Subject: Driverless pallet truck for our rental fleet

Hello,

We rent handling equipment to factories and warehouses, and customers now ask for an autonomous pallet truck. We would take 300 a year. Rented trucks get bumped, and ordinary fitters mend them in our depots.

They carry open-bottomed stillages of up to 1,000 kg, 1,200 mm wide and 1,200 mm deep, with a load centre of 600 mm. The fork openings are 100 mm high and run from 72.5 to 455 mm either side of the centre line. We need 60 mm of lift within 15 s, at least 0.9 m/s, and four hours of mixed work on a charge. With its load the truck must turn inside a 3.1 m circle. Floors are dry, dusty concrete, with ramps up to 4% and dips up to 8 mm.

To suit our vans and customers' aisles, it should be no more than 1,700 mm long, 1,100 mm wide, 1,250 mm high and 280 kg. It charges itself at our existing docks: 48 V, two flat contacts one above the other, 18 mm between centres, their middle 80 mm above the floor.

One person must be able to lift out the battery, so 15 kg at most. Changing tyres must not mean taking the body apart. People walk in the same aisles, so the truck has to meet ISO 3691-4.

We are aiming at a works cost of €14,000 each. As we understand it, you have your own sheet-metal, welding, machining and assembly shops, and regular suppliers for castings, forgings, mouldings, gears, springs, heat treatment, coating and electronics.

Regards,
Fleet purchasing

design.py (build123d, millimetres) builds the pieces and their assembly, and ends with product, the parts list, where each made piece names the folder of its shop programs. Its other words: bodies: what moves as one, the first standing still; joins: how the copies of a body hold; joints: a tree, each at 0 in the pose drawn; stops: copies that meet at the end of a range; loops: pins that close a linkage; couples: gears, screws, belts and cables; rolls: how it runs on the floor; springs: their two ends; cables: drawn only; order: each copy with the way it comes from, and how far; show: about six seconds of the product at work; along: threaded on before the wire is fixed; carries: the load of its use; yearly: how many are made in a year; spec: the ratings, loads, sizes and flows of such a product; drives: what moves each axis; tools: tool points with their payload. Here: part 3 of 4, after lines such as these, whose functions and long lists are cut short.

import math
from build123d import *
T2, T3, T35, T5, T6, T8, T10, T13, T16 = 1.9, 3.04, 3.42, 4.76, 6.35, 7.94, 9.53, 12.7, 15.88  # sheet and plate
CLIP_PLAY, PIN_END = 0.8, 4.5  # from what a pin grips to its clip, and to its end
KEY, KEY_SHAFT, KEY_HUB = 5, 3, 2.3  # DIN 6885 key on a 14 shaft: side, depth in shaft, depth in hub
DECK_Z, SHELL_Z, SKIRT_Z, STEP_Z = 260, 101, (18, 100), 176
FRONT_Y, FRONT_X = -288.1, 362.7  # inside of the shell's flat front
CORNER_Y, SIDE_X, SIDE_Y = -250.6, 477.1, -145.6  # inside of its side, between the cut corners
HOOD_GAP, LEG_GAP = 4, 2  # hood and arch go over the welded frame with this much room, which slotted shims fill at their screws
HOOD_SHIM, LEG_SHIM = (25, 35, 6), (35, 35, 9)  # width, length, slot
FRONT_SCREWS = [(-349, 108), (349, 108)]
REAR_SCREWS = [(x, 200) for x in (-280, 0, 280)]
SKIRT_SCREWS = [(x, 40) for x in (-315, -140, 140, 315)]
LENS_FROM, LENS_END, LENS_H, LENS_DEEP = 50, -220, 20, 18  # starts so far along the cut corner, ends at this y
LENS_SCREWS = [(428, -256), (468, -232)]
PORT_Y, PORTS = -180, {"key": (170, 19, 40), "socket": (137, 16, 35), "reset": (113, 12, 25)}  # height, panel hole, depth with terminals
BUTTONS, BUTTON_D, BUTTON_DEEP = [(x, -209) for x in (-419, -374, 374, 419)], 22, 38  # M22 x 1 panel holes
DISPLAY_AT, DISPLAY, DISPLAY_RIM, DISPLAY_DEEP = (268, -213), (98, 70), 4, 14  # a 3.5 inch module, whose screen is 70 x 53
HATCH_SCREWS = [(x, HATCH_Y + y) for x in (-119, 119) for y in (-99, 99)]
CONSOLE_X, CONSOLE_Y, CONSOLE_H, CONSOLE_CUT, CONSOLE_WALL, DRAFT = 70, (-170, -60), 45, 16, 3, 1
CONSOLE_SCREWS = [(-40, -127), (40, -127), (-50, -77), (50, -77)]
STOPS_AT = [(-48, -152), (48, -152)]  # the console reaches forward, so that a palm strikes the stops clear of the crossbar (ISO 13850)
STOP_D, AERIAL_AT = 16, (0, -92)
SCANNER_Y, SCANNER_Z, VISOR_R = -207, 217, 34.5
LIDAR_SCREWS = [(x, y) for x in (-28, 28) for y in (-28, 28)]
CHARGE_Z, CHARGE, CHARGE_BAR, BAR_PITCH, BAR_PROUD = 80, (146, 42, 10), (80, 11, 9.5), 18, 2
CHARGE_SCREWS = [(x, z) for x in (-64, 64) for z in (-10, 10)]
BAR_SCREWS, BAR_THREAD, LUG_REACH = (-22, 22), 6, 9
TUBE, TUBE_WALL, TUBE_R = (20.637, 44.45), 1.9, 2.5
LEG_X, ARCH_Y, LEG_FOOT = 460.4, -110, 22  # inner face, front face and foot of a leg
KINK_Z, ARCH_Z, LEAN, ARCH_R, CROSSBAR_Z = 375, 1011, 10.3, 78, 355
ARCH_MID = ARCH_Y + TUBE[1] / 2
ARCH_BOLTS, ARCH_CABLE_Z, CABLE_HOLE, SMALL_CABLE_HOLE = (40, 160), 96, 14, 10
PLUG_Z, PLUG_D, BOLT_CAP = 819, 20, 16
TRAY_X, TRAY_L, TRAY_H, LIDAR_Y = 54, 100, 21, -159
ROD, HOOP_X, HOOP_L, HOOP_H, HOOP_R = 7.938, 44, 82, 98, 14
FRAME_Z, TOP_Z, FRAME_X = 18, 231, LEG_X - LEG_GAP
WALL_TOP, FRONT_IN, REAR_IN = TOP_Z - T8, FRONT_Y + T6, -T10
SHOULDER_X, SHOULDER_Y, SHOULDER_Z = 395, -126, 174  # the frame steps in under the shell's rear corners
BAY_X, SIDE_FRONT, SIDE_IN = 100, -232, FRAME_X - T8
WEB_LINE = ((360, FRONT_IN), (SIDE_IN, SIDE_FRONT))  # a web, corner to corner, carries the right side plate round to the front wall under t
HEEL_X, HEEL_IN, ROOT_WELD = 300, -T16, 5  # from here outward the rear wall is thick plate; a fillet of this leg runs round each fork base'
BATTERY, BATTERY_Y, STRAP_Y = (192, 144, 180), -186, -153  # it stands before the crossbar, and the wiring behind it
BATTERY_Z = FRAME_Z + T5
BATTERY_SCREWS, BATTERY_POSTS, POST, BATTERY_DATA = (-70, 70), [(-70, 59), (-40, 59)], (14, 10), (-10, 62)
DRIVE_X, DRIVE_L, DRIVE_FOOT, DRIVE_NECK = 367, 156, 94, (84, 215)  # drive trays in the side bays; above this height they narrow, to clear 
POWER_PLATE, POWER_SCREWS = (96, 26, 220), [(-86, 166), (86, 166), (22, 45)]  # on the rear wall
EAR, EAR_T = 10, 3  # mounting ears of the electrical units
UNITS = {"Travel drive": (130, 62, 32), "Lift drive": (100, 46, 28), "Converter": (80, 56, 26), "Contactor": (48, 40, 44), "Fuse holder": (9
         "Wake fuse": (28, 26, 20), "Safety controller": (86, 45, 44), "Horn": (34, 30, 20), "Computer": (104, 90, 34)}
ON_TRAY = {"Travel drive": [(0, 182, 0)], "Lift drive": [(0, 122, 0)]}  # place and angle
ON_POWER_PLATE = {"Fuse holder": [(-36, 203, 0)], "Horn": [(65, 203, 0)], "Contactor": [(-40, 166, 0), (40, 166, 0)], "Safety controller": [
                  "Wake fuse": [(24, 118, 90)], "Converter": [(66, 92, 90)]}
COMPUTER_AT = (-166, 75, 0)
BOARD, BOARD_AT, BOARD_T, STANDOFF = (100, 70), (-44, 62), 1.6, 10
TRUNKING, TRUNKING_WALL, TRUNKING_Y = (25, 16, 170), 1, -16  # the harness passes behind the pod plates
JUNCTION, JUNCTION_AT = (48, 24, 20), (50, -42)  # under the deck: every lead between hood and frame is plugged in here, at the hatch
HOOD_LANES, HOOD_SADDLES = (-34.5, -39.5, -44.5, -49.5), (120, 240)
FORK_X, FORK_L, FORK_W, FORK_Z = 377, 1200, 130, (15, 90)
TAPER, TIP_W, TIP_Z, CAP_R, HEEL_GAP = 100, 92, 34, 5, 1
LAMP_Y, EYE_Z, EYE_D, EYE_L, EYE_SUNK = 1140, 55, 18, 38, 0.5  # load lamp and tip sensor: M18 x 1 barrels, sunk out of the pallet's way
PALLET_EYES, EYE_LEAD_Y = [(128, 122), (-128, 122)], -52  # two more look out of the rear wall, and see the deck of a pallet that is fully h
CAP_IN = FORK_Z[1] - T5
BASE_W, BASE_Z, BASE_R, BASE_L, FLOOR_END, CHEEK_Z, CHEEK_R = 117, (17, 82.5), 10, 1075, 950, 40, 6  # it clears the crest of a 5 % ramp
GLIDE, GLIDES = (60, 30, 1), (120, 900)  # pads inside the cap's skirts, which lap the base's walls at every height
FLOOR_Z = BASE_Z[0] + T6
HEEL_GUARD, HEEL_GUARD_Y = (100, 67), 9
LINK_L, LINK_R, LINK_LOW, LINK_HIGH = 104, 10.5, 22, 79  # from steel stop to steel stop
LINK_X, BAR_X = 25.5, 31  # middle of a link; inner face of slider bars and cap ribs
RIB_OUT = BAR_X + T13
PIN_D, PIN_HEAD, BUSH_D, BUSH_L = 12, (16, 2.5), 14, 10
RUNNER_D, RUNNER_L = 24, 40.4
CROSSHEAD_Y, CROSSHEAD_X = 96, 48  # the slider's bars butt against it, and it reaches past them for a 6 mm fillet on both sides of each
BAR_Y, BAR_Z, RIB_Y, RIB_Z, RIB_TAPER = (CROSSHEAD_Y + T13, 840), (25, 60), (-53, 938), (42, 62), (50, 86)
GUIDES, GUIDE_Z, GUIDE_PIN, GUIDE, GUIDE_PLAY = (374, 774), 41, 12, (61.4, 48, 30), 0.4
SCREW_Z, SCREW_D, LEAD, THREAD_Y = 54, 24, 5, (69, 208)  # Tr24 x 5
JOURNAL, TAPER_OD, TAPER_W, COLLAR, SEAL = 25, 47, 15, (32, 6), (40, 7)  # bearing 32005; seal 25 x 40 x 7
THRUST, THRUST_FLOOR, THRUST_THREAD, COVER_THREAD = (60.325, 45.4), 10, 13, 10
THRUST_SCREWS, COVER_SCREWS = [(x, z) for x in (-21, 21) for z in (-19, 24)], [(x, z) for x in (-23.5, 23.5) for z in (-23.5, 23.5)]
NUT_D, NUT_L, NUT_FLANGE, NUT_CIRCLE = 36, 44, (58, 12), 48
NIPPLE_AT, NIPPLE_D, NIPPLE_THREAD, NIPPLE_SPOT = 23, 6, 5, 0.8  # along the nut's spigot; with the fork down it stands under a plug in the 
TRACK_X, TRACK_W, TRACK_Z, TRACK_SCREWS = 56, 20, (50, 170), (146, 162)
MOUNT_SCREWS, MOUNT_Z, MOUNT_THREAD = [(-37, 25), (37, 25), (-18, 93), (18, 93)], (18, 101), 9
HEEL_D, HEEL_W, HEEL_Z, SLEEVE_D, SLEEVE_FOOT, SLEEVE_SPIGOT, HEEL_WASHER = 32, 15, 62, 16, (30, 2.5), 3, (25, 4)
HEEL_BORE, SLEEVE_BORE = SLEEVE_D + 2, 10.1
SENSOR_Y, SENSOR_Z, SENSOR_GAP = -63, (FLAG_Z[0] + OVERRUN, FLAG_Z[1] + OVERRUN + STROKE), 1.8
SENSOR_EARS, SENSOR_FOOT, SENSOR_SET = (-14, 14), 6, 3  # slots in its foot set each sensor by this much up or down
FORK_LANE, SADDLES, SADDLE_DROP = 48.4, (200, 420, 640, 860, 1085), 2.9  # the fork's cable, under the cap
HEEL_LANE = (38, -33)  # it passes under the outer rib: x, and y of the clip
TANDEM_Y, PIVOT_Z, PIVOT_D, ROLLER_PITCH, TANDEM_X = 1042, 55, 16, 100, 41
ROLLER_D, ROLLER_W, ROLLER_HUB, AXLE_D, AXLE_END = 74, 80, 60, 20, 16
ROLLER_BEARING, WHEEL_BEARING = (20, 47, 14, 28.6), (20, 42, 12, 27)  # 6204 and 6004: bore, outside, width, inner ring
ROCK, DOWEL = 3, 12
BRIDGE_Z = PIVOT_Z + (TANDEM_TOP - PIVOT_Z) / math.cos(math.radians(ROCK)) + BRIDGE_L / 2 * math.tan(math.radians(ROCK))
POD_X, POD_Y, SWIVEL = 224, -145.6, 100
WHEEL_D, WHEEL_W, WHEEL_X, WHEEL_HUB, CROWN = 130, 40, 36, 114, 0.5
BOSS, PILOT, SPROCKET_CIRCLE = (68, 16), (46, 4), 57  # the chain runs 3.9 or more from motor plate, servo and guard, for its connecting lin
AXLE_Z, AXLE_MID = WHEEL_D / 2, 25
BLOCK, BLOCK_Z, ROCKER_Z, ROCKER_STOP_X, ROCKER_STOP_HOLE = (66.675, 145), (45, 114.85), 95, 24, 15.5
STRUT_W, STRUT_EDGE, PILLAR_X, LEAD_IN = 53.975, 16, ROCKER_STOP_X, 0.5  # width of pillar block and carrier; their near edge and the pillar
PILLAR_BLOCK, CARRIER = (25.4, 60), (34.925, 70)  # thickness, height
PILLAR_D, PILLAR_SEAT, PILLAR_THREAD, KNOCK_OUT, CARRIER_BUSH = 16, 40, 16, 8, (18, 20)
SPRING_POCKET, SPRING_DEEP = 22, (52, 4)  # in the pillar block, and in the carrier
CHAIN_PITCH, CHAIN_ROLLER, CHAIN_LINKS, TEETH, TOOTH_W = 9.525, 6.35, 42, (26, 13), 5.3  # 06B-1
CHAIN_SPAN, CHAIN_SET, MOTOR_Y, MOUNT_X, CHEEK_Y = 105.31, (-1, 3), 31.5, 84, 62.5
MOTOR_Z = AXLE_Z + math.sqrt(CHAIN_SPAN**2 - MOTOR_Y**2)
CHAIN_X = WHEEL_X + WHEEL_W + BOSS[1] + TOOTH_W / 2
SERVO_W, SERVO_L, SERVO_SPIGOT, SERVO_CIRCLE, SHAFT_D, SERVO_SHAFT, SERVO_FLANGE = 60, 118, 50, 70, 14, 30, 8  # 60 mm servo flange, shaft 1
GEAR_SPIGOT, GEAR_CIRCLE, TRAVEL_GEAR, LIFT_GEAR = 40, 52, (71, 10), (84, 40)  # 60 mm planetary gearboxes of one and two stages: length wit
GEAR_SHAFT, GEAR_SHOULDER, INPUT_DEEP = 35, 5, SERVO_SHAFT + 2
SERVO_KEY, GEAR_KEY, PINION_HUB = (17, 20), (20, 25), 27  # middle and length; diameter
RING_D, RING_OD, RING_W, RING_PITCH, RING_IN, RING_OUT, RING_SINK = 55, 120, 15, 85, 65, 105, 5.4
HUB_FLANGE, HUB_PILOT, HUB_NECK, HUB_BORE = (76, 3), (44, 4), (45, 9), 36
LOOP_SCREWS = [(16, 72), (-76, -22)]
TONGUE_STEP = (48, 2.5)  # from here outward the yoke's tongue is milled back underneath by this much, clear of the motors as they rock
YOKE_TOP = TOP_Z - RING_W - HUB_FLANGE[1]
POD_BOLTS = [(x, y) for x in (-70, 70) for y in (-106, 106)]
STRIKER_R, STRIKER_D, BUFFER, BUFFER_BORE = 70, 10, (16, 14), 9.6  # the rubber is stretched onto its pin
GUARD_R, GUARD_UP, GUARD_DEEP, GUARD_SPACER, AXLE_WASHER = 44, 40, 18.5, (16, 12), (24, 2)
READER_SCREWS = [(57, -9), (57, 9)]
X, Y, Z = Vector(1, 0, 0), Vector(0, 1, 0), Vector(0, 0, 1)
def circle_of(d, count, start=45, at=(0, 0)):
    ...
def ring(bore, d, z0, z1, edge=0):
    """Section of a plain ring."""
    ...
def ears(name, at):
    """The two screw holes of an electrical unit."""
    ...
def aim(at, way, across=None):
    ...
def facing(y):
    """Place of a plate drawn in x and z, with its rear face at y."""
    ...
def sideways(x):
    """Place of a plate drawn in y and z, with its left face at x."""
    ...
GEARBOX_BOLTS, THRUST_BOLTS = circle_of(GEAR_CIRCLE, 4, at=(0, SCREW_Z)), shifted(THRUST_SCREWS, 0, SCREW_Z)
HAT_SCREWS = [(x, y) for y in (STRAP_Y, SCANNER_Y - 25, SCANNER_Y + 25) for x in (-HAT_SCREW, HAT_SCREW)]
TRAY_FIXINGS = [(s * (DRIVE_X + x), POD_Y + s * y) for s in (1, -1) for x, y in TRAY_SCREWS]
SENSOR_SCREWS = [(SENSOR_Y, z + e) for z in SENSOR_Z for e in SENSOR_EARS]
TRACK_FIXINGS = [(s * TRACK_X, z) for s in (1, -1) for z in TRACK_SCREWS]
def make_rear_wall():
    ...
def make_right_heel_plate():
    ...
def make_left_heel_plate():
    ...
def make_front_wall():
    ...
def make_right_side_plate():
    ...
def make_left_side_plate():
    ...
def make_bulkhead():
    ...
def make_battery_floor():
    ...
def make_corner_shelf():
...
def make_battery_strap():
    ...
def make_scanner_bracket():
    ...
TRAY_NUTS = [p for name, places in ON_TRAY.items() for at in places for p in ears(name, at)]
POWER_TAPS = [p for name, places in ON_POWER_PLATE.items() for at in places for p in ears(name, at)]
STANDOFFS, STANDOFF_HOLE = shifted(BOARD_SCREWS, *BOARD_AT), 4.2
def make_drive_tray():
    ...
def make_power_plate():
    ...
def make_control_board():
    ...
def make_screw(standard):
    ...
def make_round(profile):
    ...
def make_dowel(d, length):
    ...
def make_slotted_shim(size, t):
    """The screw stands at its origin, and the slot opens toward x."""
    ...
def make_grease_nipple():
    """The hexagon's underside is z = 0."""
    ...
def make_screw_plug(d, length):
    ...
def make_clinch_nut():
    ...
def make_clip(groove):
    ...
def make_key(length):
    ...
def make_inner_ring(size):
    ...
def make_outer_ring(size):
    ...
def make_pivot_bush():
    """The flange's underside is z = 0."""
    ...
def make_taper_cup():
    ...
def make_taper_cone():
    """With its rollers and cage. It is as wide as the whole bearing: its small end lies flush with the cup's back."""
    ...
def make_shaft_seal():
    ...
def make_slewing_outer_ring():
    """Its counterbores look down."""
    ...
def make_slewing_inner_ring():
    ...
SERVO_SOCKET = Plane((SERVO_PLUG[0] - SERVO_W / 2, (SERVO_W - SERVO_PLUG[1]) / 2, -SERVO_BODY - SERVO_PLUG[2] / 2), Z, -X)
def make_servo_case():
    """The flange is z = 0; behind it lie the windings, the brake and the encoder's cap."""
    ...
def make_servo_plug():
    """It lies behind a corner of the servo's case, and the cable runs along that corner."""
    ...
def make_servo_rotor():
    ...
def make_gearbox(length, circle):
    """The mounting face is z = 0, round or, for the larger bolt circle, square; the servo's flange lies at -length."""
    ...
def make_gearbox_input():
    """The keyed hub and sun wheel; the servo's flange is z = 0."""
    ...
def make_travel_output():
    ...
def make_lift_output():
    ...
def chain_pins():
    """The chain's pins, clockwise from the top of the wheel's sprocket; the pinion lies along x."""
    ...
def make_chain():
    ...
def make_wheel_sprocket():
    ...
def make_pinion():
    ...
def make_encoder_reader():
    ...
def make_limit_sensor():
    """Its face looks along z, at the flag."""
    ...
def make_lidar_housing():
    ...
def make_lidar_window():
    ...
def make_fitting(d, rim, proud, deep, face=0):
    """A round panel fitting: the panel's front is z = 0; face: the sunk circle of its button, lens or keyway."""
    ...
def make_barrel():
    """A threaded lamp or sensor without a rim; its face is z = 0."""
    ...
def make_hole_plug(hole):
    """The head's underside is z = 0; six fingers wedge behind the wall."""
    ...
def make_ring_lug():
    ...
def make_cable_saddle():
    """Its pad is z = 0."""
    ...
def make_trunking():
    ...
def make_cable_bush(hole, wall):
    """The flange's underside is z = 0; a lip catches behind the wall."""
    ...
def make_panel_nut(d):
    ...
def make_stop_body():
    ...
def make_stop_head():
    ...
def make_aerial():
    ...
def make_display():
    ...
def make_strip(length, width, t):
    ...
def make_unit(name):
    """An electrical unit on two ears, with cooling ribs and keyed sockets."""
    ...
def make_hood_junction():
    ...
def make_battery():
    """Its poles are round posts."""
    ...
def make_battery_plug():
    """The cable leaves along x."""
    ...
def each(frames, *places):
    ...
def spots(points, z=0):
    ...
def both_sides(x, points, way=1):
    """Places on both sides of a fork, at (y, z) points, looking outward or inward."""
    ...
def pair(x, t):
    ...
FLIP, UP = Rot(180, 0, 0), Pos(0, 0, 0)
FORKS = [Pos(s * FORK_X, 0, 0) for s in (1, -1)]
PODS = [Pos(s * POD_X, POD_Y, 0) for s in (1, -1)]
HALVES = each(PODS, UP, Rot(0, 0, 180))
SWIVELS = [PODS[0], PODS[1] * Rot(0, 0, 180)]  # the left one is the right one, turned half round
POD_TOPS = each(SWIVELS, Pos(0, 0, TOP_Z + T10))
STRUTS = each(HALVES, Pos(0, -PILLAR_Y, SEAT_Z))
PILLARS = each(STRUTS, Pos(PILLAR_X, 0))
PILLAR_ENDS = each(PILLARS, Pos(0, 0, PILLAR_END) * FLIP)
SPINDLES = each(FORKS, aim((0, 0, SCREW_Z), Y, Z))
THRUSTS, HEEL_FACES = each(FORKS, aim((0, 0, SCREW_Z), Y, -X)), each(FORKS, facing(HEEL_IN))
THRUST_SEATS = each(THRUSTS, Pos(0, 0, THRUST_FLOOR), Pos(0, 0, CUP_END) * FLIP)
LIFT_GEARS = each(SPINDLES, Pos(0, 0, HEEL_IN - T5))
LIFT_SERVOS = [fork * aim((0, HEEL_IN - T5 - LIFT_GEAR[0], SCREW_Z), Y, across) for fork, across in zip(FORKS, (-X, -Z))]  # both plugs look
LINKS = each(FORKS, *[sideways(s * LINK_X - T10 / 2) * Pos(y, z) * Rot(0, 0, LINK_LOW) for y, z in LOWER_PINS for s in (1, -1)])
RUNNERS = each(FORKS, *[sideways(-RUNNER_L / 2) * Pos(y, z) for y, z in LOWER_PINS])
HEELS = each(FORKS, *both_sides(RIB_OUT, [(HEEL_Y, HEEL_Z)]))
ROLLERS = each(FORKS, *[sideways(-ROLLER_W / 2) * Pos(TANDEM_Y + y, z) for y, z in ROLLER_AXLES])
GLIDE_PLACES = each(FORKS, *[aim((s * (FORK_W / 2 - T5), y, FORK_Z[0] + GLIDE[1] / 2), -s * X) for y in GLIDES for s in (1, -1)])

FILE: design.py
ROLLER_SEATS = each(ROLLERS, UP, Pos(0, 0, ROLLER_W - ROLLER_BEARING[2]))
NOSES = each(FORKS, Pos(0, FORK_L - TAPER, CAP_IN))
CHAIN_WAY = Vector(0, MOTOR_Y, MOTOR_Z - AXLE_Z).normalized()
WHEEL_PHASE, PINION_PHASE = [math.degrees(math.atan2(p.Y, p.X)) for p in (chain_pins()[0], chain_pins()[13] - X * CHAIN_SPAN)]
WHEELS = each(HALVES, aim((WHEEL_X, 0, AXLE_Z), X, CHAIN_WAY) * Rot(0, 0, WHEEL_PHASE))
WHEEL_SEATS = each(WHEELS, UP, Pos(0, 0, BOSS_END - WHEEL_BEARING[2]))
AXLE_ENDS = each(HALVES, aim((WHEEL_X + BOSS_END, 0, AXLE_Z), X, CHAIN_WAY))
GUARDS = each(AXLE_ENDS, Pos(0, 0, AXLE_WASHER[1] + GUARD_SPACER[1]))
TRAVEL_GEARS = each(HALVES, aim((MOUNT_X - T6, MOTOR_Y, MOTOR_Z), X))
PINIONS = each(HALVES, aim((MOUNT_X - T6, MOTOR_Y, MOTOR_Z), X, CHAIN_WAY) * Rot(0, 0, PINION_PHASE))
SERVOS = each(TRAVEL_GEARS, Pos(0, 0, -TRAVEL_GEAR[0])) + LIFT_SERVOS
TRAYS = each(SWIVELS, Pos(DRIVE_X - POD_X, 0, 0))
POWER = facing(REAR_IN)
SIDE_FACES = [aim((SIDE_IN, 0, 0), -X, -Y), aim((-SIDE_IN, 0, 0), X, Y)]
LIDARS = [Pos(0, SCANNER_Y, SCANNER_Z), Pos(0, LIDAR_Y, ARCH_Z)]
CHARGER = facing(FRONT_Y) * Pos(0, CHARGE_Z)
LUGS = [CHARGER * Pos(0, z, BAR_FLOOR) * FLIP for z in BAR_ROWS]
BAR_FIXINGS = [CHARGER * Pos(x, z) * FLIP for z in BAR_ROWS for x in BAR_SCREWS]
STRAP = Pos(0, STRAP_Y, STRAP_Z)
CONSOLE = Pos(0, 0, DECK_Z + T3)
CONSOLE_TOP = spots(STOPS_AT + [AERIAL_AT], DECK_Z + T3 + CONSOLE_H)
PORT_AT = {name: aim((SIDE_X + T2, PORT_Y, z), X) for name, (z, _, _) in PORTS.items()}
LEG_BOLTS = [aim((s * LEG_X, ARCH_MID, z), s * X) for s in (1, -1) for z in ARCH_BOLTS]
LOAD_LAMPS, WALL_EYES = each(FORKS, Pos(0, LAMP_Y, FORK_Z[1])), [aim((x, 0, z), Y) for x, z in PALLET_EYES]
SENSOR_FIXINGS = [face * Pos(-s * y, z, SENSOR_FOOT) for s, face in zip((1, -1), SIDE_FACES) for y, z in SENSOR_SCREWS]
EYES = each(FORKS, aim((0, FORK_L, EYE_Z), Y))
GEAR_KEY_PLACE, SERVO_KEY_PLACE = [aim((SHAFT_D / 2 - KEY_SHAFT, 0, key[0]), X, Z) for key in (GEAR_KEY, SERVO_KEY)]


def unit_places(name):
    if name in ON_TRAY:
        return each(TRAYS, *[sideways(T3) * Pos(x, y) * Rot(0, 0, a) for x, y, a in ON_TRAY[name]])
    if name in ON_POWER_PLATE:
        return [POWER * Pos(x, y, T6) * Rot(0, 0, a) for x, y, a in ON_POWER_PLATE[name]]
    return [SIDE_FACES[1] * Pos(*COMPUTER_AT[:2])]


def mirror_x(s, p):
    return Vector(s * p[0], *p[1:])

def lamp_place(s):
    way = Vector(-math.sin(NOSE_TURN), math.cos(NOSE_TURN))
    out = Vector(way.Y, -way.X)
    return aim(mirror_x(s, tuple(Vector(NOSE_ROOT) + way * 58 + out * CAP_R + Z * (40 - CAP_IN))), mirror_x(s, tuple(-out)), mirror_x(s, tuple(way)))


def strip_place(s):
    back = Vector(-CORNER_WAY.Y, CORNER_WAY.X)
    middle = Vector(on_corner(LENS_FROM + 26)) + back * (LENS_DEEP - T35) + Z * (SHELL_Z - LENS_H / 2)
    return aim(mirror_x(s, tuple(middle)), mirror_x(s, tuple(back)), mirror_x(s, tuple(CORNER_WAY)))


PLACES = {
    "Rear wall": [facing(0)], "Front wall": [facing(FRONT_IN)], "Right side plate": [sideways(SIDE_IN)], "Left side plate": [sideways(-FRAME_X)],
    "Bulkhead": pair(BAY_X, T6), "Right heel plate": [facing(0)], "Left heel plate": [facing(0)],
    "Corner web": [aim(WEB_LINE[0], WEB_WAY.cross(Z), WEB_WAY)],
    "Battery floor": [Pos(0, 0, FRAME_Z)], "Top plate": [Pos(0, 0, WALL_TOP)], "Fork base": FORKS,
    "Corner shelf": [Pos(0, 0, SHELL_Z), Pos(0, 0, SHELL_Z + T6) * Rot(0, 180, 0)], "Tandem bridge": each(FORKS, Pos(0, TANDEM_Y, BRIDGE_Z)),
    "Corner cover": [Pos(SIDE_IN, HEEL_IN, SHOULDER_Z - T35), Pos(-SIDE_IN, HEEL_IN, SHOULDER_Z) * Rot(0, 180, 0)],
    "Fork cap": FORKS, "Fork nose": NOSES, "Heel guard": each(FORKS, facing(HEEL_GUARD_Y + T6) * Pos(0, FORK_Z[1])),
    "Cap rib": each(FORKS, sideways(BAR_X)), "Left cap rib": each(FORKS, sideways(-RIB_OUT)), "Glide pad": GLIDE_PLACES,
    "Pallet sensor": each(WALL_EYES, Pos(0, 0, -EYE_SUNK)), "Pallet sensor nut": each(WALL_EYES, Pos(0, 0, -T10)),
    "Grease plug": each(FORKS, Pos(0, CROSSHEAD_Y + NIPPLE_AT, FORK_Z[1] - EYE_SUNK)), "Grease nipple": each(SPINDLES, Pos(0, 0, CROSSHEAD_Y) * NIPPLE_SEAT.location),
    "Load lamp": each(LOAD_LAMPS, Pos(0, 0, -EYE_SUNK)), "Load lamp nut": each(LOAD_LAMPS, Pos(0, 0, -T5)), "Tip sensor": each(EYES, Pos(0, 0, -EYE_SUNK)), "Tip sensor nut": each(EYES, Pos(0, 0, -T5)),
    "Floor lamp": each(NOSES, lamp_place(1), lamp_place(-1)),
    "Cable saddle": [Pos(s * (FORK_X + FORK_LANE), y, CAP_IN) for s in (1, -1) for y in SADDLES], "Heel saddle": [Pos(s * (FORK_X + HEEL_LANE[0]), HEEL_LANE[1], RIB_Z[0]) for s in (1, -1)],
    "Slider bar": each(FORKS, *pair(BAR_X, T10)), "Crosshead": each(FORKS, facing(CROSSHEAD_Y + T13) * Pos(0, SCREW_Z)),
    "Lift link": LINKS, "Link bush": each(LINKS, *spots([(0, 0), (LINK_L, 0)], (T10 - BUSH_L) / 2)),
    "Slider roller": RUNNERS, "Roller bush": each(RUNNERS, UP, Pos(0, 0, RUNNER_L - BUSH_L)),
    "Lower pin": each(FORKS, *[aim((-LONG_GRIP / 2, y, z), X) for y, z in LOWER_PINS]),
    "Lower clip": each(FORKS, *[aim((LONG_GRIP / 2 + CLIP_PLAY, y, z), X, Z) for y, z in LOWER_PINS]),
    "Upper pin": each(FORKS, *both_sides(LINK_X - BUSH_L / 2, UPPER_PINS)), "Upper clip": each(FORKS, *both_sides(RIB_OUT + CLIP_PLAY, UPPER_PINS)),
    "Guide block": each(FORKS, *[Pos(0, y, FLOOR_Z) for y in GUIDES]), "Guide pin": each(FORKS, *[aim((-50, y, GUIDE_Z), X) for y in GUIDES]),
    "Guide screw": each(each(FORKS, *spots(GUIDE_FIXINGS, BASE_Z[0])), FLIP),
    "Lift screw": SPINDLES, "Lift nut": each(SPINDLES, Pos(0, 0, CROSSHEAD_Y)),
    "Nut screw": each(each(SPINDLES, *spots(circle_of(NUT_CIRCLE, 4), CROSSHEAD_Y - NUT_FLANGE[1])), FLIP),
    "Thrust block": THRUSTS, "Cover shim": each(THRUSTS, Pos(0, 0, THRUST[1])), "Seal cover": each(THRUSTS, Pos(0, 0, COVER_Y)), "Shaft seal": each(THRUSTS, Pos(0, 0, COVER_Y + T13 - SEAL[1])),
    "Thrust cup": THRUST_SEATS, "Thrust cone": THRUST_SEATS, "Cover screw": each(THRUSTS, *spots(COVER_SCREWS, COVER_Y + T13)),
    "Thrust screw": each(HEEL_FACES, *spots(THRUST_BOLTS)), "Gearbox plate": HEEL_FACES, "Gearbox plate screw": each(HEEL_FACES, *spots(MOUNT_SCREWS, T5)),
    "Heel track": each(HEEL_FACES, Pos(TRACK_X, 0), Pos(-TRACK_X, 0)), "Track screw": each(HEEL_FACES, *spots(TRACK_FIXINGS, T5)),
    "Heel roller": each(HEELS, Pos(0, 0, SLEEVE_FOOT[1] + HEEL_PLAY)), "Heel bush": each(HEELS, Pos(0, 0, SLEEVE_FOOT[1] + HEEL_PLAY)), "Heel sleeve": HEELS,
    "Heel washer": each(HEELS, Pos(0, 0, SLEEVE_L)), "Heel screw": each(HEELS, Pos(0, 0, SLEEVE_L + HEEL_WASHER[1])),
    "Lift gearbox": LIFT_GEARS, "Lift output": LIFT_GEARS, "Lift input": LIFT_SERVOS, "Lift key": each(LIFT_GEARS, GEAR_KEY_PLACE),
    "Lift gearbox screw": each(LIFT_GEARS, *spots(circle_of(GEAR_CIRCLE, 4), T5)),
    "Limit sensor": [face * Pos(-s * SENSOR_Y, z) for s, face in zip((1, -1), SIDE_FACES) for z in SENSOR_Z],
    "Sensor washer": SENSOR_FIXINGS, "Sensor screw": each(SENSOR_FIXINGS, Pos(0, 0, 0.5)),
    "Tandem plate": each(each(FORKS, *pair(TANDEM_X, T10)), Pos(TANDEM_Y, 0)), "Tandem bush": each(FORKS, *both_sides(TANDEM_X + T10, [(TANDEM_Y, PIVOT_Z)])),
    "Tandem pivot": each(FORKS, aim((0, TANDEM_Y, PIVOT_Z), X)),
    "Tandem clip": each(FORKS, *both_sides(PIVOT_CLIP_X, [(TANDEM_Y, PIVOT_Z)])),
    "Roller hub": ROLLERS, "Roller tyre": ROLLERS, "Roller spacer": ROLLERS, "Roller axle": each(ROLLERS, Pos(0, 0, ROLLER_W / 2)),
    "Roller inner ring": ROLLER_SEATS, "Roller outer ring": ROLLER_SEATS, "Roller shim": each(ROLLERS, Pos(0, 0, -1), Pos(0, 0, ROLLER_W)),
    "Pod plate": each(SWIVELS, Pos(0, 0, TOP_Z)), "Pod bolt": each(POD_TOPS, *spots(POD_BOLTS)),
    "Slewing outer ring": each(SWIVELS, Pos(0, 0, TOP_Z - RING_W)), "Slewing inner ring": each(SWIVELS, Pos(0, 0, TOP_Z - RING_W)),
    "Ring screw": each(each(SWIVELS, *spots(RING_SCREWS, TOP_Z - RING_W + RING_SINK)), FLIP),
    "Swivel hub": each(SWIVELS, Pos(0, 0, YOKE_TOP)), "Pod yoke": SWIVELS, "Yoke screw": each(each(SWIVELS, *spots(YOKE_SCREWS, YOKE_TOP - T10)), FLIP),
    "Striker": each(SWIVELS, Pos(STRIKER_R, 0, YOKE_TOP - T10 + TONGUE_STEP[1])), "Buffer": each(SWIVELS, *spots(BUFFERS, TOP_Z - BUFFER[1])), "Buffer pin": each(SWIVELS, *spots(BUFFERS, TOP_Z - BUFFER[1])),
    "Encoder ring": each(SWIVELS, Pos(0, 0, TOP_Z)), "Encoder reader": each(SWIVELS, Pos(0, 0, TOP_Z)), "Reader screw": each(POD_TOPS, *spots(READER_SCREWS, 4)),
    "Cable drum": each(SWIVELS, Pos(0, 0, TOP_Z + HUB_NECK[1])), "Cable tray": POD_TOPS, "Cable tray screw": each(POD_TOPS, *spots(LOOP_SCREWS, 3)),
    "Pillar block": STRUTS, "Pod pillar": PILLARS, "Pod carrier": STRUTS, "Pod spring": each(STRUTS, Pos(0, 0, -SPRING_DEEP[1])),
    "Carrier bush": each(PILLARS, Pos(0, 0, -LEAD_IN - CARRIER_BUSH[1]), Pos(0, 0, LEAD_IN + CARRIER_BUSH[1] - CARRIER[1]) * FLIP),
    "Pillar washer": PILLAR_ENDS, "Pillar screw": each(PILLAR_ENDS, Pos(0, 0, AXLE_WASHER[1])),
    "Axle block": PODS, "Pod cheek": each(HALVES, facing(CHEEK_Y + T10)), "Motor plate": TRAVEL_GEARS, "Wheel axle": each(PODS, aim((0, 0, AXLE_Z), X)),
    "Rocker bush": each(HALVES, aim((0, BLOCK[1] / 2, ROCKER_Z), Y)), "Rocker pin": each(PODS, aim((0, ROCKER_GRIP / 2, ROCKER_Z), -Y)),
    "Rocker clip": each(PODS, aim((0, -ROCKER_GRIP / 2 - CLIP_PLAY, ROCKER_Z), -Y, Z)),
    "Rocker stop": each(HALVES, aim((ROCKER_STOP_X, 14 - BLOCK[1] / 2, ROCKER_Z), -Y)),
    "Wheel hub": WHEELS, "Wheel tyre": WHEELS, "Wheel sprocket": WHEELS, "Wheel spacer": WHEELS, "Wheel inner ring": WHEEL_SEATS, "Wheel outer ring": WHEEL_SEATS,
    "Sprocket screw": each(WHEELS, *spots(circle_of(SPROCKET_CIRCLE, 4), BOSS_END + TOOTH_W)),
    "Axle washer": AXLE_ENDS, "Guard spacer": each(AXLE_ENDS, Pos(0, 0, AXLE_WASHER[1])), "Chain guard": GUARDS, "Axle screw": each(GUARDS, Pos(0, 0, T2)),
    "Chain": each(HALVES, aim((CHAIN_X, 0, AXLE_Z), X, CHAIN_WAY)),
    "Travel gearbox": TRAVEL_GEARS, "Travel output": PINIONS, "Travel input": SERVOS[:4], "Travel key": each(PINIONS, GEAR_KEY_PLACE), "Pinion": PINIONS,
    "Pinion washer": each(PINIONS, Pos(0, 0, GEAR_SHAFT)), "Pinion screw": each(PINIONS, Pos(0, 0, GEAR_SHAFT + 1.2)),
    "Travel gearbox washer": each(TRAVEL_GEARS, *spots(FLANGE_SCREWS, T6)), "Travel gearbox screw": each(TRAVEL_GEARS, *spots(FLANGE_SCREWS, T6 + 1)),
    "Servo": SERVOS, "Servo plug": each(SERVOS, SERVO_SOCKET.location), "Servo rotor": SERVOS, "Servo key": each(SERVOS, SERVO_KEY_PLACE), "Servo screw": each(each(SERVOS, *spots(circle_of(SERVO_CIRCLE, 4), -SERVO_FLANGE)), FLIP),
    "Drive tray": TRAYS, "Tray screw": spots(TRAY_FIXINGS, TOP_Z + T3), "Drive screw": each(TRAYS, *[sideways(T3 + EAR_T) * p for p in spots(TRAY_NUTS)]),
    "Tray nut": each(TRAYS, *[sideways(0) * p * FLIP for p in spots(TRAY_NUTS)]),
    "Power plate": [POWER], "Power plate screw": each([POWER], *spots(POWER_SCREWS, T6)), "Unit screw": each([POWER], *spots(POWER_TAPS, T6 + EAR_T)),
    **{name: unit_places(name) for name in UNITS}, "Computer screw": each(SIDE_FACES[1:], *spots(ears("Computer", COMPUTER_AT), EAR_T)),
    "Standoff": each([POWER], *spots(STANDOFFS)), "Control board": [POWER * Pos(*BOARD_AT, STANDOFF)], "Board screw": each([POWER], *spots(STANDOFFS, STANDOFF + BOARD_T)),
    "Battery": [Pos(0, BATTERY_Y, BATTERY_Z)], "Battery strap": [Pos(0, STRAP_Y, 0)], "Scanner bracket": [Pos(0, SCANNER_Y, 0)],
    "Battery plug": [Pos(x, BATTERY_Y + y, STRAP_Z) * Rot(0, 0, 90) for x, y in BATTERY_POSTS],
    "Trunking": [Pos(s * POD_X, TRUNKING_Y, TOP_Z) for s in (1, -1)],
    "Hood junction": [Pos(*JUNCTION_AT, PANEL_TOP - JUNCTION[2]) * Rot(0, 0, 180)],
    "Hood saddle": [Pos(s * (x + 20 * k), HOOD_LANES[k], PANEL_TOP) * Rot(0, 0, 90) for s, k in ((1, 0), (1, 1), (1, 2), (1, 3), (-1, 0)) for x in HOOD_SADDLES],
    "Battery screw": [STRAP * Pos(x, 0, T3) for x in BATTERY_SCREWS], "Bracket screw": spots(HAT_SCREWS, TOP_Z + T3),
    "Lidar": LIDARS, "Lidar window": LIDARS, "Lidar screw": each(each(LIDARS, *spots(LIDAR_SCREWS, -T3)), FLIP),
    "Charging block": [CHARGER], "Charging bar": LUGS, "Ring lug": LUGS, "Terminal screw": each(LUGS, Pos(0, 0, 1)),
    "Bar washer": BAR_FIXINGS, "Bar screw": each(BAR_FIXINGS, Pos(0, 0, 0.8)), "Charging screw": each([CHARGER], *spots(CHARGE_SCREWS, CHARGE[2])),
    "Skirt": [UP], "Skirt screw": each([facing(FRONT_Y)], *spots(SKIRT_SCREWS, T35)),
    "Corner lens": [Pos(0, 0, SHELL_Z - LENS_H), Pos(0, 0, SHELL_Z) * Rot(0, 180, 0)], "Light strip": [strip_place(1), strip_place(-1)],
    "Lens screw": [Pos(s * x, y, SHELL_Z - LENS_H) * FLIP for s in (1, -1) for x, y in LENS_SCREWS],
    "Deck": [Pos(0, 0, PANEL_TOP)], "Front panel": [facing(FRONT_Y)], "Rear panel": [facing(HOOD_GAP + T2)], "Right panel": [UP], "Left panel": [UP],
    "Hood screw": each([facing(FRONT_Y)], *spots(FRONT_SCREWS, T2)), "Rear screw": [aim((x, HOOD_GAP + T2, z), Y) for x, z in REAR_SCREWS],
    "Hood shim": [aim((x, 0, z), Y, Z) for x, z in REAR_SCREWS], "Leg shim": [aim((s * FRAME_X, ARCH_MID, z), s * X, -Y) for s in (1, -1) for z in ARCH_BOLTS],
    "Clinch nut": each(spots(HATCH_SCREWS, PANEL_TOP), FLIP), "Hatch": [Pos(0, 0, DECK_Z)], "Hatch screw": spots(HATCH_SCREWS, DECK_Z + T3),
    "Display": spots([DISPLAY_AT], DECK_Z), "Button": spots(BUTTONS, DECK_Z), "Button nut": spots(BUTTONS, PANEL_TOP),
    "Key switch": [PORT_AT["key"]], "Key switch nut": [PORT_AT["key"] * Pos(0, 0, -T2)],
    "Service socket": [PORT_AT["socket"]], "Socket nut": [PORT_AT["socket"] * Pos(0, 0, -T2)],
    "Reset button": [PORT_AT["reset"]], "Reset nut": [PORT_AT["reset"] * Pos(0, 0, -T2)],
    "Console": [CONSOLE], "Insert": each(spots(CONSOLE_SCREWS, DECK_Z + T3), FLIP), "Console screw": each(spots(CONSOLE_SCREWS, DECK_Z), FLIP),
    "Stop button": CONSOLE_TOP[:2], "Stop head": CONSOLE_TOP[:2], "Aerial": CONSOLE_TOP[2:], "Console nut": each(CONSOLE_TOP, Pos(0, 0, -CONSOLE_WALL)),
    "Arch": [Pos(0, ARCH_MID, 0)], "Crossbar": [aim((0, ARCH_MID, CROSSBAR_Z), X, Z)], "Lidar tray": [Pos(0, LIDAR_Y, ARCH_Z - T3)],
    "Cage hoop": [Pos(s * HOOP_X, LIDAR_Y, ARCH_Z) for s in (1, -1)], "Cage roof": [Pos(0, LIDAR_Y, ARCH_Z + HOOP_H - T3 / 2)],
    "Lidar cable bush": [aim((0, ARCH_Y, LIDAR_CABLE_Z), -Y)], "Leg cable bush": [aim((SIDE_IN, ARCH_MID, ARCH_CABLE_Z), -X)],
    "Bulkhead bush": [aim((s * (BAY_X + T6), EYE_LEAD_Y, PALLET_EYES[0][1]), s * X) for s in (1, -1)],
    "Leg bolt": each(LEG_BOLTS, Pos(0, 0, TUBE_WALL)), "Bolt cap": each(LEG_BOLTS, Pos(0, 0, TUBE[0])), "Arch plug": [aim(PLUG_AT + Y * ARCH_MID, PLUG_WAY, Y)],
}

# Screws in metal go in with a medium-strength threadlocker
SCREWS = {
    "Guide screw": "ISO10642 M8x16", "Nut screw": "ISO4762 M5x20", "Gearbox plate screw": "ISO4762 M6x12", "Track screw": "ISO4762 M6x12", "Heel screw": "ISO7380 M10x35",
    "Lift gearbox screw": "ISO10642 M5x12", "Thrust screw": "ISO10642 M6x25", "Sensor screw": "ISO4762 M3x12", "Pod bolt": "ISO4762 M6x16", "Ring screw": "ISO4762 M5x16",
    "Yoke screw": "ISO10642 M5x25", "Reader screw": "ISO10642 M3x10", "Cable tray screw": "ISO7380 M4x10", "Sprocket screw": "ISO7380 M5x12", "Axle screw": "ISO7380 M8x30",
    "Pinion screw": "ISO7380 M5x10", "Travel gearbox screw": "ISO7380 M5x16", "Servo screw": "ISO4762 M5x16", "Tray screw": "ISO4762 M5x10",
    "Drive screw": "ISO4762 M4x8", "Power plate screw": "ISO4762 M5x12", "Unit screw": "ISO4762 M4x8", "Computer screw": "ISO4762 M4x8",
    "Board screw": "ISO7380 M3x6", "Battery screw": "ISO4762 M6x10", "Bracket screw": "ISO4762 M5x10", "Lidar screw": "ISO4762 M4x10",
    "Terminal screw": "ISO4762 M5x6", "Bar screw": "ISO4762 M4x8", "Charging screw": "ISO10642 M5x16", "Skirt screw": "ISO10642 M4x10", "Lens screw": "ISO4762 M4x25",
    "Hood screw": "ISO7380 M5x8", "Rear screw": "ISO7380 M5x12", "Hatch screw": "ISO7380 M4x10", "Console screw": "ISO4762 M4x8", "Leg bolt": "ISO4762 M8x12", "Cover screw": "ISO4762 M5x20",
    "Pillar screw": "ISO4762 M8x16",
}


def placed(name, piece=None):
    """Every copy of a piece; a screw is modelled from its standard."""
    piece = piece or make_screw(SCREWS[name])
    return [place * piece for place in PLACES[name]]


if __name__ == "__main__":
    assembly = Compound(children=[
        *placed("Rear wall", make_rear_wall()),  # Rear wall
        *placed("Front wall", make_front_wall()),  # Front wall
        *placed("Right side plate", make_right_side_plate()),  # Right side plate
        *placed("Left side plate", make_left_side_plate()),  # Left side plate
        *placed("Bulkhead", make_bulkhead()),  # Bulkhead
        *placed("Right heel plate", make_right_heel_plate()),  # Right heel plate
        *placed("Left heel plate", make_left_heel_plate()),  # Left heel plate
        *placed("Battery floor", make_battery_floor()),  # Battery floor
        *placed("Top plate", make_top_plate()),  # Top plate
        *placed("Fork base", make_fork_base()),  # Fork base
        *placed("Corner shelf", make_corner_shelf()),  # Corner shelf
        *placed("Corner web", make_corner_web()),  # Corner web
        *placed("Corner cover", make_corner_cover()),  # Corner cover
        *placed("Tandem bridge", make_tandem_bridge()),  # Tandem bridge
        *placed("Fork cap", make_fork_cap()),  # Fork cap
        *placed("Fork nose", make_fork_nose()),  # Fork nose
        *placed("Cap rib", make_cap_rib()),  # Cap rib
        *placed("Left cap rib", make_left_cap_rib()),  # Left cap rib
        *placed("Heel guard", make_heel_guard()),  # Heel guard
        *placed("Glide pad", make_strip(*GLIDE)),  # Glide pad
        *placed("Grease plug", make_screw_plug(EYE_D, T5 - EYE_SUNK)),  # Grease plug
        *placed("Pallet sensor", make_barrel()),  # Pallet sensor
        *placed("Pallet sensor nut", make_panel_nut(EYE_D)),  # Pallet sensor nut
        *placed("Load lamp", make_barrel()),  # Load lamp
        *placed("Load lamp nut", make_panel_nut(EYE_D)),  # Load lamp nut
        *placed("Tip sensor", make_barrel()),  # Tip sensor
        *placed("Tip sensor nut", make_panel_nut(EYE_D)),  # Tip sensor nut
        *placed("Floor lamp", make_strip(50, 12, 8)),  # Floor lamp
        *placed("Cable saddle", make_cable_saddle()),  # Cable saddle
        *placed("Heel saddle", make_cable_saddle()),  # Heel saddle
        *placed("Slider bar", make_slider_bar()),  # Slider bar
        *placed("Crosshead", make_crosshead()),  # Crosshead
        *placed("Lift link", make_lift_link()),  # Lift link
        *placed("Link bush", make_round(ring(PIN_D, BUSH_D, 0, BUSH_L, 0.2))),  # Link bush
        *placed("Slider roller", make_slider_roller()),  # Slider roller
        *placed("Roller bush", make_round(ring(PIN_D, BUSH_D, 0, BUSH_L, 0.2))),  # Roller bush
        *placed("Lower pin", make_lower_pin()),  # Lower pin
        *placed("Lower clip", make_clip(9)),  # Lower clip
        *placed("Upper pin", make_upper_pin()),  # Upper pin
        *placed("Upper clip", make_clip(9)),  # Upper clip
        *placed("Guide block", make_guide_block()),  # Guide block
        *placed("Guide pin", make_dowel(GUIDE_PIN, 100)),  # Guide pin

        *placed("Guide screw"),  # Guide screw
        *placed("Lift screw", make_lift_screw()),  # Lift screw
        *placed("Lift nut", make_lift_nut()),  # Lift nut
        *placed("Grease nipple", make_grease_nipple()),  # Grease nipple
        *placed("Nut screw"),  # Nut screw
        *placed("Thrust block", make_thrust_block()),  # Thrust block
        *placed("Thrust screw"),  # Thrust screw
        *placed("Cover shim", make_cover_shim()),  # Cover shim
        *placed("Seal cover", make_seal_cover()),  # Seal cover
        *placed("Cover screw"),  # Cover screw
        *placed("Shaft seal", make_shaft_seal()),  # Shaft seal
        *placed("Thrust cup", make_taper_cup()),  # Thrust cup
        *placed("Thrust cone", make_taper_cone()),  # Thrust cone
        *placed("Gearbox plate", make_gearbox_plate()),  # Gearbox plate
        *placed("Gearbox plate screw"),  # Gearbox plate screw
        *placed("Heel track", make_heel_track()),  # Heel track
        *placed("Track screw"),  # Track screw
        *placed("Heel roller", make_heel_roller()),  # Heel roller
        *placed("Heel bush", make_round(ring(SLEEVE_D, HEEL_BORE, 0, HEEL_W, 0.2))),  # Heel bush
        *placed("Heel sleeve", make_heel_sleeve()),  # Heel sleeve
        *placed("Heel washer", make_round(ring(10.5, HEEL_WASHER[0], 0, HEEL_WASHER[1]))),  # Heel washer
        *placed("Heel screw"),  # Heel screw
        *placed("Lift gearbox", make_gearbox(LIFT_GEAR[0], GEAR_CIRCLE)),  # Lift gearbox
        *placed("Lift output", make_lift_output()),  # Lift output
        *placed("Lift input", make_gearbox_input()),  # Lift input
        *placed("Lift key", make_key(GEAR_KEY[1])),  # Lift key
        *placed("Lift gearbox screw"),  # Lift gearbox screw
        *placed("Limit sensor", make_limit_sensor()),  # Limit sensor
        *placed("Sensor washer", make_round(ring(3.2, 7, 0, 0.5))),  # Sensor washer
        *placed("Sensor screw"),  # Sensor screw
        *placed("Tandem plate", make_tandem_plate()),  # Tandem plate
        *placed("Tandem bush", make_pivot_bush()),  # Tandem bush
        *placed("Tandem pivot", make_tandem_pivot()),  # Tandem pivot
        *placed("Tandem clip", make_clip(12)),  # Tandem clip
        *placed("Roller hub", make_roller_hub()),  # Roller hub
        *placed("Roller tyre", make_roller_tyre()),  # Roller tyre
        *placed("Roller axle", make_roller_axle()),  # Roller axle
        *placed("Roller inner ring", make_inner_ring(ROLLER_BEARING)),  # Roller inner ring
        *placed("Roller outer ring", make_outer_ring(ROLLER_BEARING)),  # Roller outer ring
        *placed("Roller spacer", make_roller_spacer()),  # Roller spacer
        *placed("Roller shim", make_round(ring(AXLE_D + 0.1, 28, 0, 1))),  # Roller shim
        *placed("Pod plate", make_pod_plate()),  # Pod plate
        *placed("Pod bolt"),  # Pod bolt
        *placed("Slewing outer ring", make_slewing_outer_ring()),  # Slewing outer ring
        *placed("Slewing inner ring", make_slewing_inner_ring()),  # Slewing inner ring
        *placed("Ring screw"),  # Ring screw
        *placed("Swivel hub", make_swivel_hub()),  # Swivel hub
        *placed("Cable drum", make_cable_drum()),  # Cable drum
        *placed("Cable tray", make_cable_tray()),  # Cable tray
        *placed("Cable tray screw"),  # Cable tray screw
        *placed("Pod yoke", make_pod_yoke()),  # Pod yoke
        *placed("Yoke screw"),  # Yoke screw
        *placed("Striker", make_dowel(STRIKER_D, 22)),  # Striker
        *placed("Buffer", make_round(ring(BUFFER_BORE, BUFFER[0], 0, BUFFER[1]))),  # Buffer
        *placed("Buffer pin", make_dowel(STRIKER_D, 22)),  # Buffer pin
        *placed("Encoder ring", make_round(ring(HUB_NECK[0], 58, 0, 8, 0.3))),  # Encoder ring
        *placed("Encoder reader", make_encoder_reader()),  # Encoder reader
        *placed("Reader screw"),  # Reader screw
        *placed("Pillar block", make_pillar_block()),  # Pillar block
        *placed("Pod pillar", make_pod_pillar()),  # Pod pillar
        *placed("Pod spring", make_pod_spring()),  # Pod spring
        *placed("Pod carrier", make_pod_carrier()),  # Pod carrier
        *placed("Carrier bush", make_round(ring(PILLAR_D, CARRIER_BUSH[0], 0, CARRIER_BUSH[1], 0.2))),  # Carrier bush
        *placed("Pillar washer", make_round(ring(8.4, AXLE_WASHER[0], 0, AXLE_WASHER[1]))),  # Pillar washer
        *placed("Pillar screw"),  # Pillar screw
        *placed("Axle block", make_axle_block()),  # Axle block
        *placed("Pod cheek", make_pod_cheek()),  # Pod cheek
        *placed("Motor plate", make_motor_plate()),  # Motor plate
        *placed("Wheel axle", make_wheel_axle()),  # Wheel axle
        *placed("Rocker bush", make_pivot_bush()),  # Rocker bush
        *placed("Rocker pin", make_rocker_pin()),  # Rocker pin
        *placed("Rocker clip", make_clip(12)),  # Rocker clip
        *placed("Rocker stop", make_dowel(DOWEL, 24)),  # Rocker stop
        *placed("Wheel hub", make_wheel_hub()),  # Wheel hub
        *placed("Wheel tyre", make_wheel_tyre()),  # Wheel tyre
        *placed("Wheel sprocket", make_wheel_sprocket()),  # Wheel sprocket
        *placed("Wheel inner ring", make_inner_ring(WHEEL_BEARING)),  # Wheel inner ring
        *placed("Wheel outer ring", make_outer_ring(WHEEL_BEARING)),  # Wheel outer ring
        *placed("Wheel spacer", make_wheel_spacer()),  # Wheel spacer
        *placed("Sprocket screw"),  # Sprocket screw
        *placed("Axle washer", make_round(ring(8.4, AXLE_WASHER[0], 0, AXLE_WASHER[1]))),  # Axle washer
        *placed("Guard spacer", make_round(ring(8.4, GUARD_SPACER[0], 0, GUARD_SPACER[1]))),  # Guard spacer
        *placed("Chain guard", make_chain_guard()),  # Chain guard
        *placed("Axle screw"),  # Axle screw
        *placed("Chain", make_chain()),  # Chain
        *placed("Travel gearbox", make_gearbox(TRAVEL_GEAR[0], SERVO_CIRCLE)),  # Travel gearbox
        *placed("Travel output", make_travel_output()),  # Travel output
        *placed("Travel input", make_gearbox_input()),  # Travel input
        *placed("Travel key", make_key(GEAR_KEY[1])),  # Travel key
        *placed("Pinion", make_pinion()),  # Pinion
        *placed("Pinion washer", make_round(ring(5.3, 20, 0, 1.2))),  # Pinion washer
        *placed("Pinion screw"),  # Pinion screw
        *placed("Travel gearbox washer", make_round(ring(5.3, 10, 0, 1))),  # Travel gearbox washer
        *placed("Travel gearbox screw"),  # Travel gearbox screw
        *placed("Servo", make_servo_case()),  # Servo
        *placed("Servo plug", make_servo_plug()),  # Servo plug
        *placed("Servo rotor", make_servo_rotor()),  # Servo rotor
        *placed("Servo key", make_key(SERVO_KEY[1])),  # Servo key
        *placed("Servo screw"),  # Servo screw
        *placed("Drive tray", make_drive_tray()),  # Drive tray
        *placed("Tray nut", make_clinch_nut()),  # Tray nut
        *placed("Tray screw"),  # Tray screw
        *placed("Drive screw"),  # Drive screw
        *placed("Power plate", make_power_plate()),  # Power plate
        *placed("Power plate screw"),  # Power plate screw
        *placed("Unit screw"),  # Unit screw
        *placed("Travel drive", make_unit("Travel drive")),  # Travel drive
        *placed("Lift drive", make_unit("Lift drive")),  # Lift drive
        *placed("Converter", make_unit("Converter")),  # Converter
        *placed("Contactor", make_unit("Contactor")),  # Contactor
        *placed("Fuse holder", make_unit("Fuse holder")),  # Fuse holder
        *placed("Wake fuse", make_unit("Wake fuse")),  # Wake fuse
        *placed("Safety controller", make_unit("Safety controller")),  # Safety controller
        *placed("Horn", make_unit("Horn")),  # Horn
        *placed("Computer", make_unit("Computer")),  # Computer
        *placed("Computer screw"),  # Computer screw
        *placed("Standoff", make_round(ring(3, STANDOFF_HOLE, 0, STANDOFF))),  # Standoff
        *placed("Control board", make_control_board()),  # Control board
        *placed("Board screw"),  # Board screw
        *placed("Battery", make_battery()),  # Battery
        *placed("Battery plug", make_battery_plug()),  # Battery plug
        *placed("Trunking", make_trunking()),  # Trunking
        *placed("Battery strap", make_battery_strap()),  # Battery strap
        *placed("Scanner bracket", make_scanner_bracket()),  # Scanner bracket
        *placed("Battery screw"),  # Battery screw
        *placed("Bracket screw"),  # Bracket screw
        *placed("Lidar", make_lidar_housing()),  # Lidar
        *placed("Lidar window", make_lidar_window()),  # Lidar window
        *placed("Lidar screw"),  # Lidar screw
        *placed("Charging block", make_charging_block()),  # Charging block
        *placed("Charging bar", make_charging_bar()),  # Charging bar
        *placed("Bar washer", make_round(ring(4.3, 9, 0, 0.8))),  # Bar washer
        *placed("Bar screw"),  # Bar screw
        *placed("Ring lug", make_ring_lug()),  # Ring lug
        *placed("Terminal screw"),  # Terminal screw
        *placed("Charging screw"),  # Charging screw
        *placed("Skirt", make_skirt()),  # Skirt
        *placed("Skirt screw"),  # Skirt screw
        *placed("Corner lens", make_corner_lens()),  # Corner lens
        *placed("Light strip", make_strip(46, 10, 3)),  # Light strip
        *placed("Lens screw"),  # Lens screw
        *placed("Deck", make_deck()),  # Deck
        *placed("Front panel", make_front_panel()),  # Front panel
        *placed("Rear panel", make_rear_panel()),  # Rear panel
        *placed("Right panel", make_right_panel()),  # Right panel
        *placed("Left panel", make_left_panel()),  # Left panel
        *placed("Hood screw"),  # Hood screw
        *placed("Hood shim", make_slotted_shim(HOOD_SHIM, HOOD_GAP)),  # Hood shim
        *placed("Rear screw"),  # Rear screw
        *placed("Clinch nut", make_clinch_nut()),  # Clinch nut
        *placed("Hood junction", make_hood_junction()),  # Hood junction
        *placed("Hood saddle", make_cable_saddle()),  # Hood saddle
        *placed("Hatch", make_hatch()),  # Hatch
        *placed("Hatch screw"),  # Hatch screw
        *placed("Display", make_display()),  # Display
        *placed("Button", make_fitting(BUTTON_D, 25, 2, BUTTON_DEEP, 17)),  # Button
        *placed("Button nut", make_panel_nut(BUTTON_D)),  # Button nut
        *placed("Key switch", make_fitting(PORTS["key"][1], 24, 3, PORTS["key"][2], 12)),  # Key switch
        *placed("Key switch nut", make_panel_nut(PORTS["key"][1])),  # Key switch nut
        *placed("Service socket", make_fitting(PORTS["socket"][1], 19, 3, PORTS["socket"][2], 12)),  # Service socket
        *placed("Socket nut", make_panel_nut(PORTS["socket"][1])),  # Socket nut
        *placed("Reset button", make_fitting(PORTS["reset"][1], 14, 2, PORTS["reset"][2], 9)),  # Reset button
        *placed("Reset nut", make_panel_nut(PORTS["reset"][1])),  # Reset nut
        *placed("Console", make_console()),  # Console
        *placed("Insert", make_round(ring(4, 5, -6, 0))),  # Insert
        *placed("Console screw"),  # Console screw
        *placed("Stop button", make_stop_body()),  # Stop button
        *placed("Stop head", make_stop_head()),  # Stop head
        *placed("Aerial", make_aerial()),  # Aerial
        *placed("Console nut", make_panel_nut(STOP_D)),  # Console nut
        *placed("Arch", make_arch()),  # Arch
        *placed("Crossbar", make_crossbar()),  # Crossbar
        *placed("Lidar tray", make_lidar_tray()),  # Lidar tray
        *placed("Cage hoop", make_cage_hoop()),  # Cage hoop
        *placed("Cage roof", make_cage_roof()),  # Cage roof
        *placed("Lidar cable bush", make_cable_bush(SMALL_CABLE_HOLE, TUBE_WALL)),  # Lidar cable bush
        *placed("Leg cable bush", make_cable_bush(CABLE_HOLE, T8 + LEG_GAP + TUBE_WALL)),  # Leg cable bush
        *placed("Bulkhead bush", make_cable_bush(SMALL_CABLE_HOLE, T6)),  # Bulkhead bush
        *placed("Bolt cap", make_hole_plug(BOLT_CAP)),  # Bolt cap
        *placed("Leg shim", make_slotted_shim(LEG_SHIM, LEG_GAP)),  # Leg shim
        *placed("Leg bolt"),  # Leg bolt
        *placed("Arch plug", make_hole_plug(PLUG_D)),  # Arch plug
    ])


# ---- The product
def every(*names):
    return [f"{name}-{k + 1}" for name in names for k in range(len(PLACES[name]))]


def share(count, k, *names):
    """The copies that belong to the k-th of count like units."""
    return [copy for name in names for copy in every(name)[len(PLACES[name]) // count * k:][:len(PLACES[name]) // count]]


def one(name, k=0):
    return f"{name}-{k + 1}"


def where(name, k=0):
    return tuple(PLACES[name][k].position)


def axis(name, k=0):
    return PLACES[name][k].z_axis.direction


def made(name, material, finish, **more):
    return {name: {"folder": name.lower().replace(" ", "_"), "material": material, "finish": finish, **more}}


def bought(name, what, material, finish, grams, *threads):
    return {name: {"bought": what, "material": material, "finish": finish, "grams": grams, **({"threads": list(threads)} if threads else {})}}


def thread(d, pitch, z0, z1, at=(0, 0), male=False):
    return {"male": male, "d": d, "pitch": pitch, "from": [*at, z0], "to": [*at, z1]}


def fitting(name, nut, what, finish, grams, d, deep):
    return bought(name, what, "brass and plastics", finish, grams, thread(d, 1, 0, -deep, male=True)) | bought(nut, f"panel nut M{d} x 1", "brass", "nickel", d // 6, thread(d, 1, 0, -3))


S235, S355, DC01, ALLOY, C45, ALUMINIUM = "mild steel S235", "structural steel S355", "steel DC01", "alloy steel 42CrMo4", "steel C45", "aluminium 5052-H32"
BLACK, DARK, WHITE, ZINC = "#202020 paint", "#3c3c3e paint", "white paint", "zinc steel"
SERVO = "servo motor 48 V 400 W, 1.27 N m, 3000 rpm, 10 A, 60 mm flange, with 24 V brake and encoder"
TRAVEL_BOX, LIFT_BOX = "planetary gearbox 60 mm, 10 to 1, sealed, 25 N m peak, 1.2 kN radial", "planetary gearbox 60 mm, 40 to 1, sealed, 45 N m, 90 N m peak"
SLEWING, LIDAR = "bolted crossed roller bearing 55 x 120 x 15, static 29.5 kN", "laser scanner 24 V 6 W, Ethernet and two safety outputs"
TAPER_BEARING, ENCODER = "taper roller bearing 32005, 25 x 47 x 15", "absolute magnetic ring encoder 58 x 45, 5 V"
STOP, DRY = "latching mushroom stop switch, M16, head 30, two break contacts, 24 V 2 A", "steel strip with sintered bronze and PTFE lining"
SADDLE = "self-adhesive cable clip for 4 mm"
SIDES, HEEL_PLATES, RIBS = ["Right side plate", "Left side plate"], ["Right heel plate", "Left heel plate"], ["Cap rib", "Left cap rib"]
FRAME = ["Front wall", *SIDES, "Bulkhead", "Battery floor", "Top plate", "Corner shelf", "Corner web", "Corner cover"]
HOOD = ["Deck", "Front panel", "Rear panel", "Right panel", "Left panel"]

pieces = {name: {"bought": standard} for name, standard in SCREWS.items()}
pieces["Hood screw"]["finish"] = pieces["Rear screw"]["finish"] = ZINC
for names, material, finish in (
    (FRAME + ["Skirt"], S235, BLACK), (["Rear wall", *HEEL_PLATES, "Fork base", "Tandem bridge"], S355, BLACK), (["Fork cap", "Fork nose", "Heel guard", "Hatch"], S235, DARK), (["Cap rib", "Left cap rib"], S355, DARK),
    (HOOD[1:], DC01, WHITE), (["Chain guard"], DC01, ZINC), (["Cover shim"], DC01, "steel"), (["Deck", "Arch", "Crossbar", "Lidar tray", "Cage roof"], S235, WHITE), (["Cage hoop"], S355, WHITE),
    (["Slider bar", "Crosshead", "Lift link", "Tandem plate", "Pod yoke"], S355, ZINC),
    (["Seal cover", "Gearbox plate", "Guide block", "Pod plate", "Axle block", "Pod cheek", "Motor plate", "Battery strap", "Scanner bracket"], S235, ZINC),
    (["Lower pin", "Upper pin", "Rocker pin", "Tandem pivot", "Slider roller", "Heel roller", "Heel sleeve"], ALLOY, "ground steel"),
    (["Thrust block", "Roller axle", "Wheel axle", "Swivel hub", "Roller hub", "Wheel hub"], C45, "blackened steel"),
    (["Roller spacer", "Wheel spacer"], S355, "blackened steel"), (["Heel track"], "wear steel 450 HB", "blackened steel"), (["Roller tyre", "Wheel tyre"], "TPU", "#c8641e plastic"),
    (["Drive tray", "Power plate"], ALUMINIUM, "aluminium"), (["Console"], "PC", "#2a2a2c plastic"), (["Corner lens"], "acrylic", "#2fb0b4 plastic"),
    (["Charging block"], "acetal (POM)", "black plastic"), (["Charging bar"], "brass C360", "brass"), (["Control board"], "FR4", "green"), (["Cable drum", "Cable tray"], "PA12", "grey plastic"),
):
    for name in names:
        pieces |= made(name, material, finish)
pieces |= made("Lift screw", ALLOY, "steel", threads=[thread(SCREW_D, LEAD, *THREAD_Y, male=True)])
pieces |= made("Lift nut", "phosphor bronze", "bronze", threads=[thread(SCREW_D, LEAD, -NUT_FLANGE[1], NUT_L - NUT_FLANGE[1])])
pieces |= made("Pillar block", S355, ZINC) | made("Pod carrier", S235, ZINC) | made("Pod pillar", ALLOY, "ground steel") | made("Pod spring", "spring steel", ZINC)
pieces |= {name: {"bought": standard} for name, standard in {
    "Lower clip": "DIN6799 9", "Upper clip": "DIN6799 9", "Tandem clip": "DIN6799 12", "Rocker clip": "DIN6799 12", "Guide pin": "ISO2338 12x100",
    "Striker": "ISO2338 10x22", "Buffer pin": "ISO2338 10x22", "Rocker stop": "ISO2338 12x24", "Standoff": "STANDOFF M3x10", "Clinch nut": "CLINCH M4", "Insert": "INSERT M4x6",
    "Tray nut": "CLINCH M4", "Sensor washer": "ISO7089 M3", "Bar washer": "ISO7089 M4", "Travel gearbox washer": "ISO7089 M5",
    "Roller inner ring": "BEARING 6204", "Roller outer ring": "BEARING 6204", "Wheel inner ring": "BEARING 6004", "Wheel outer ring": "BEARING 6004"}.items()}
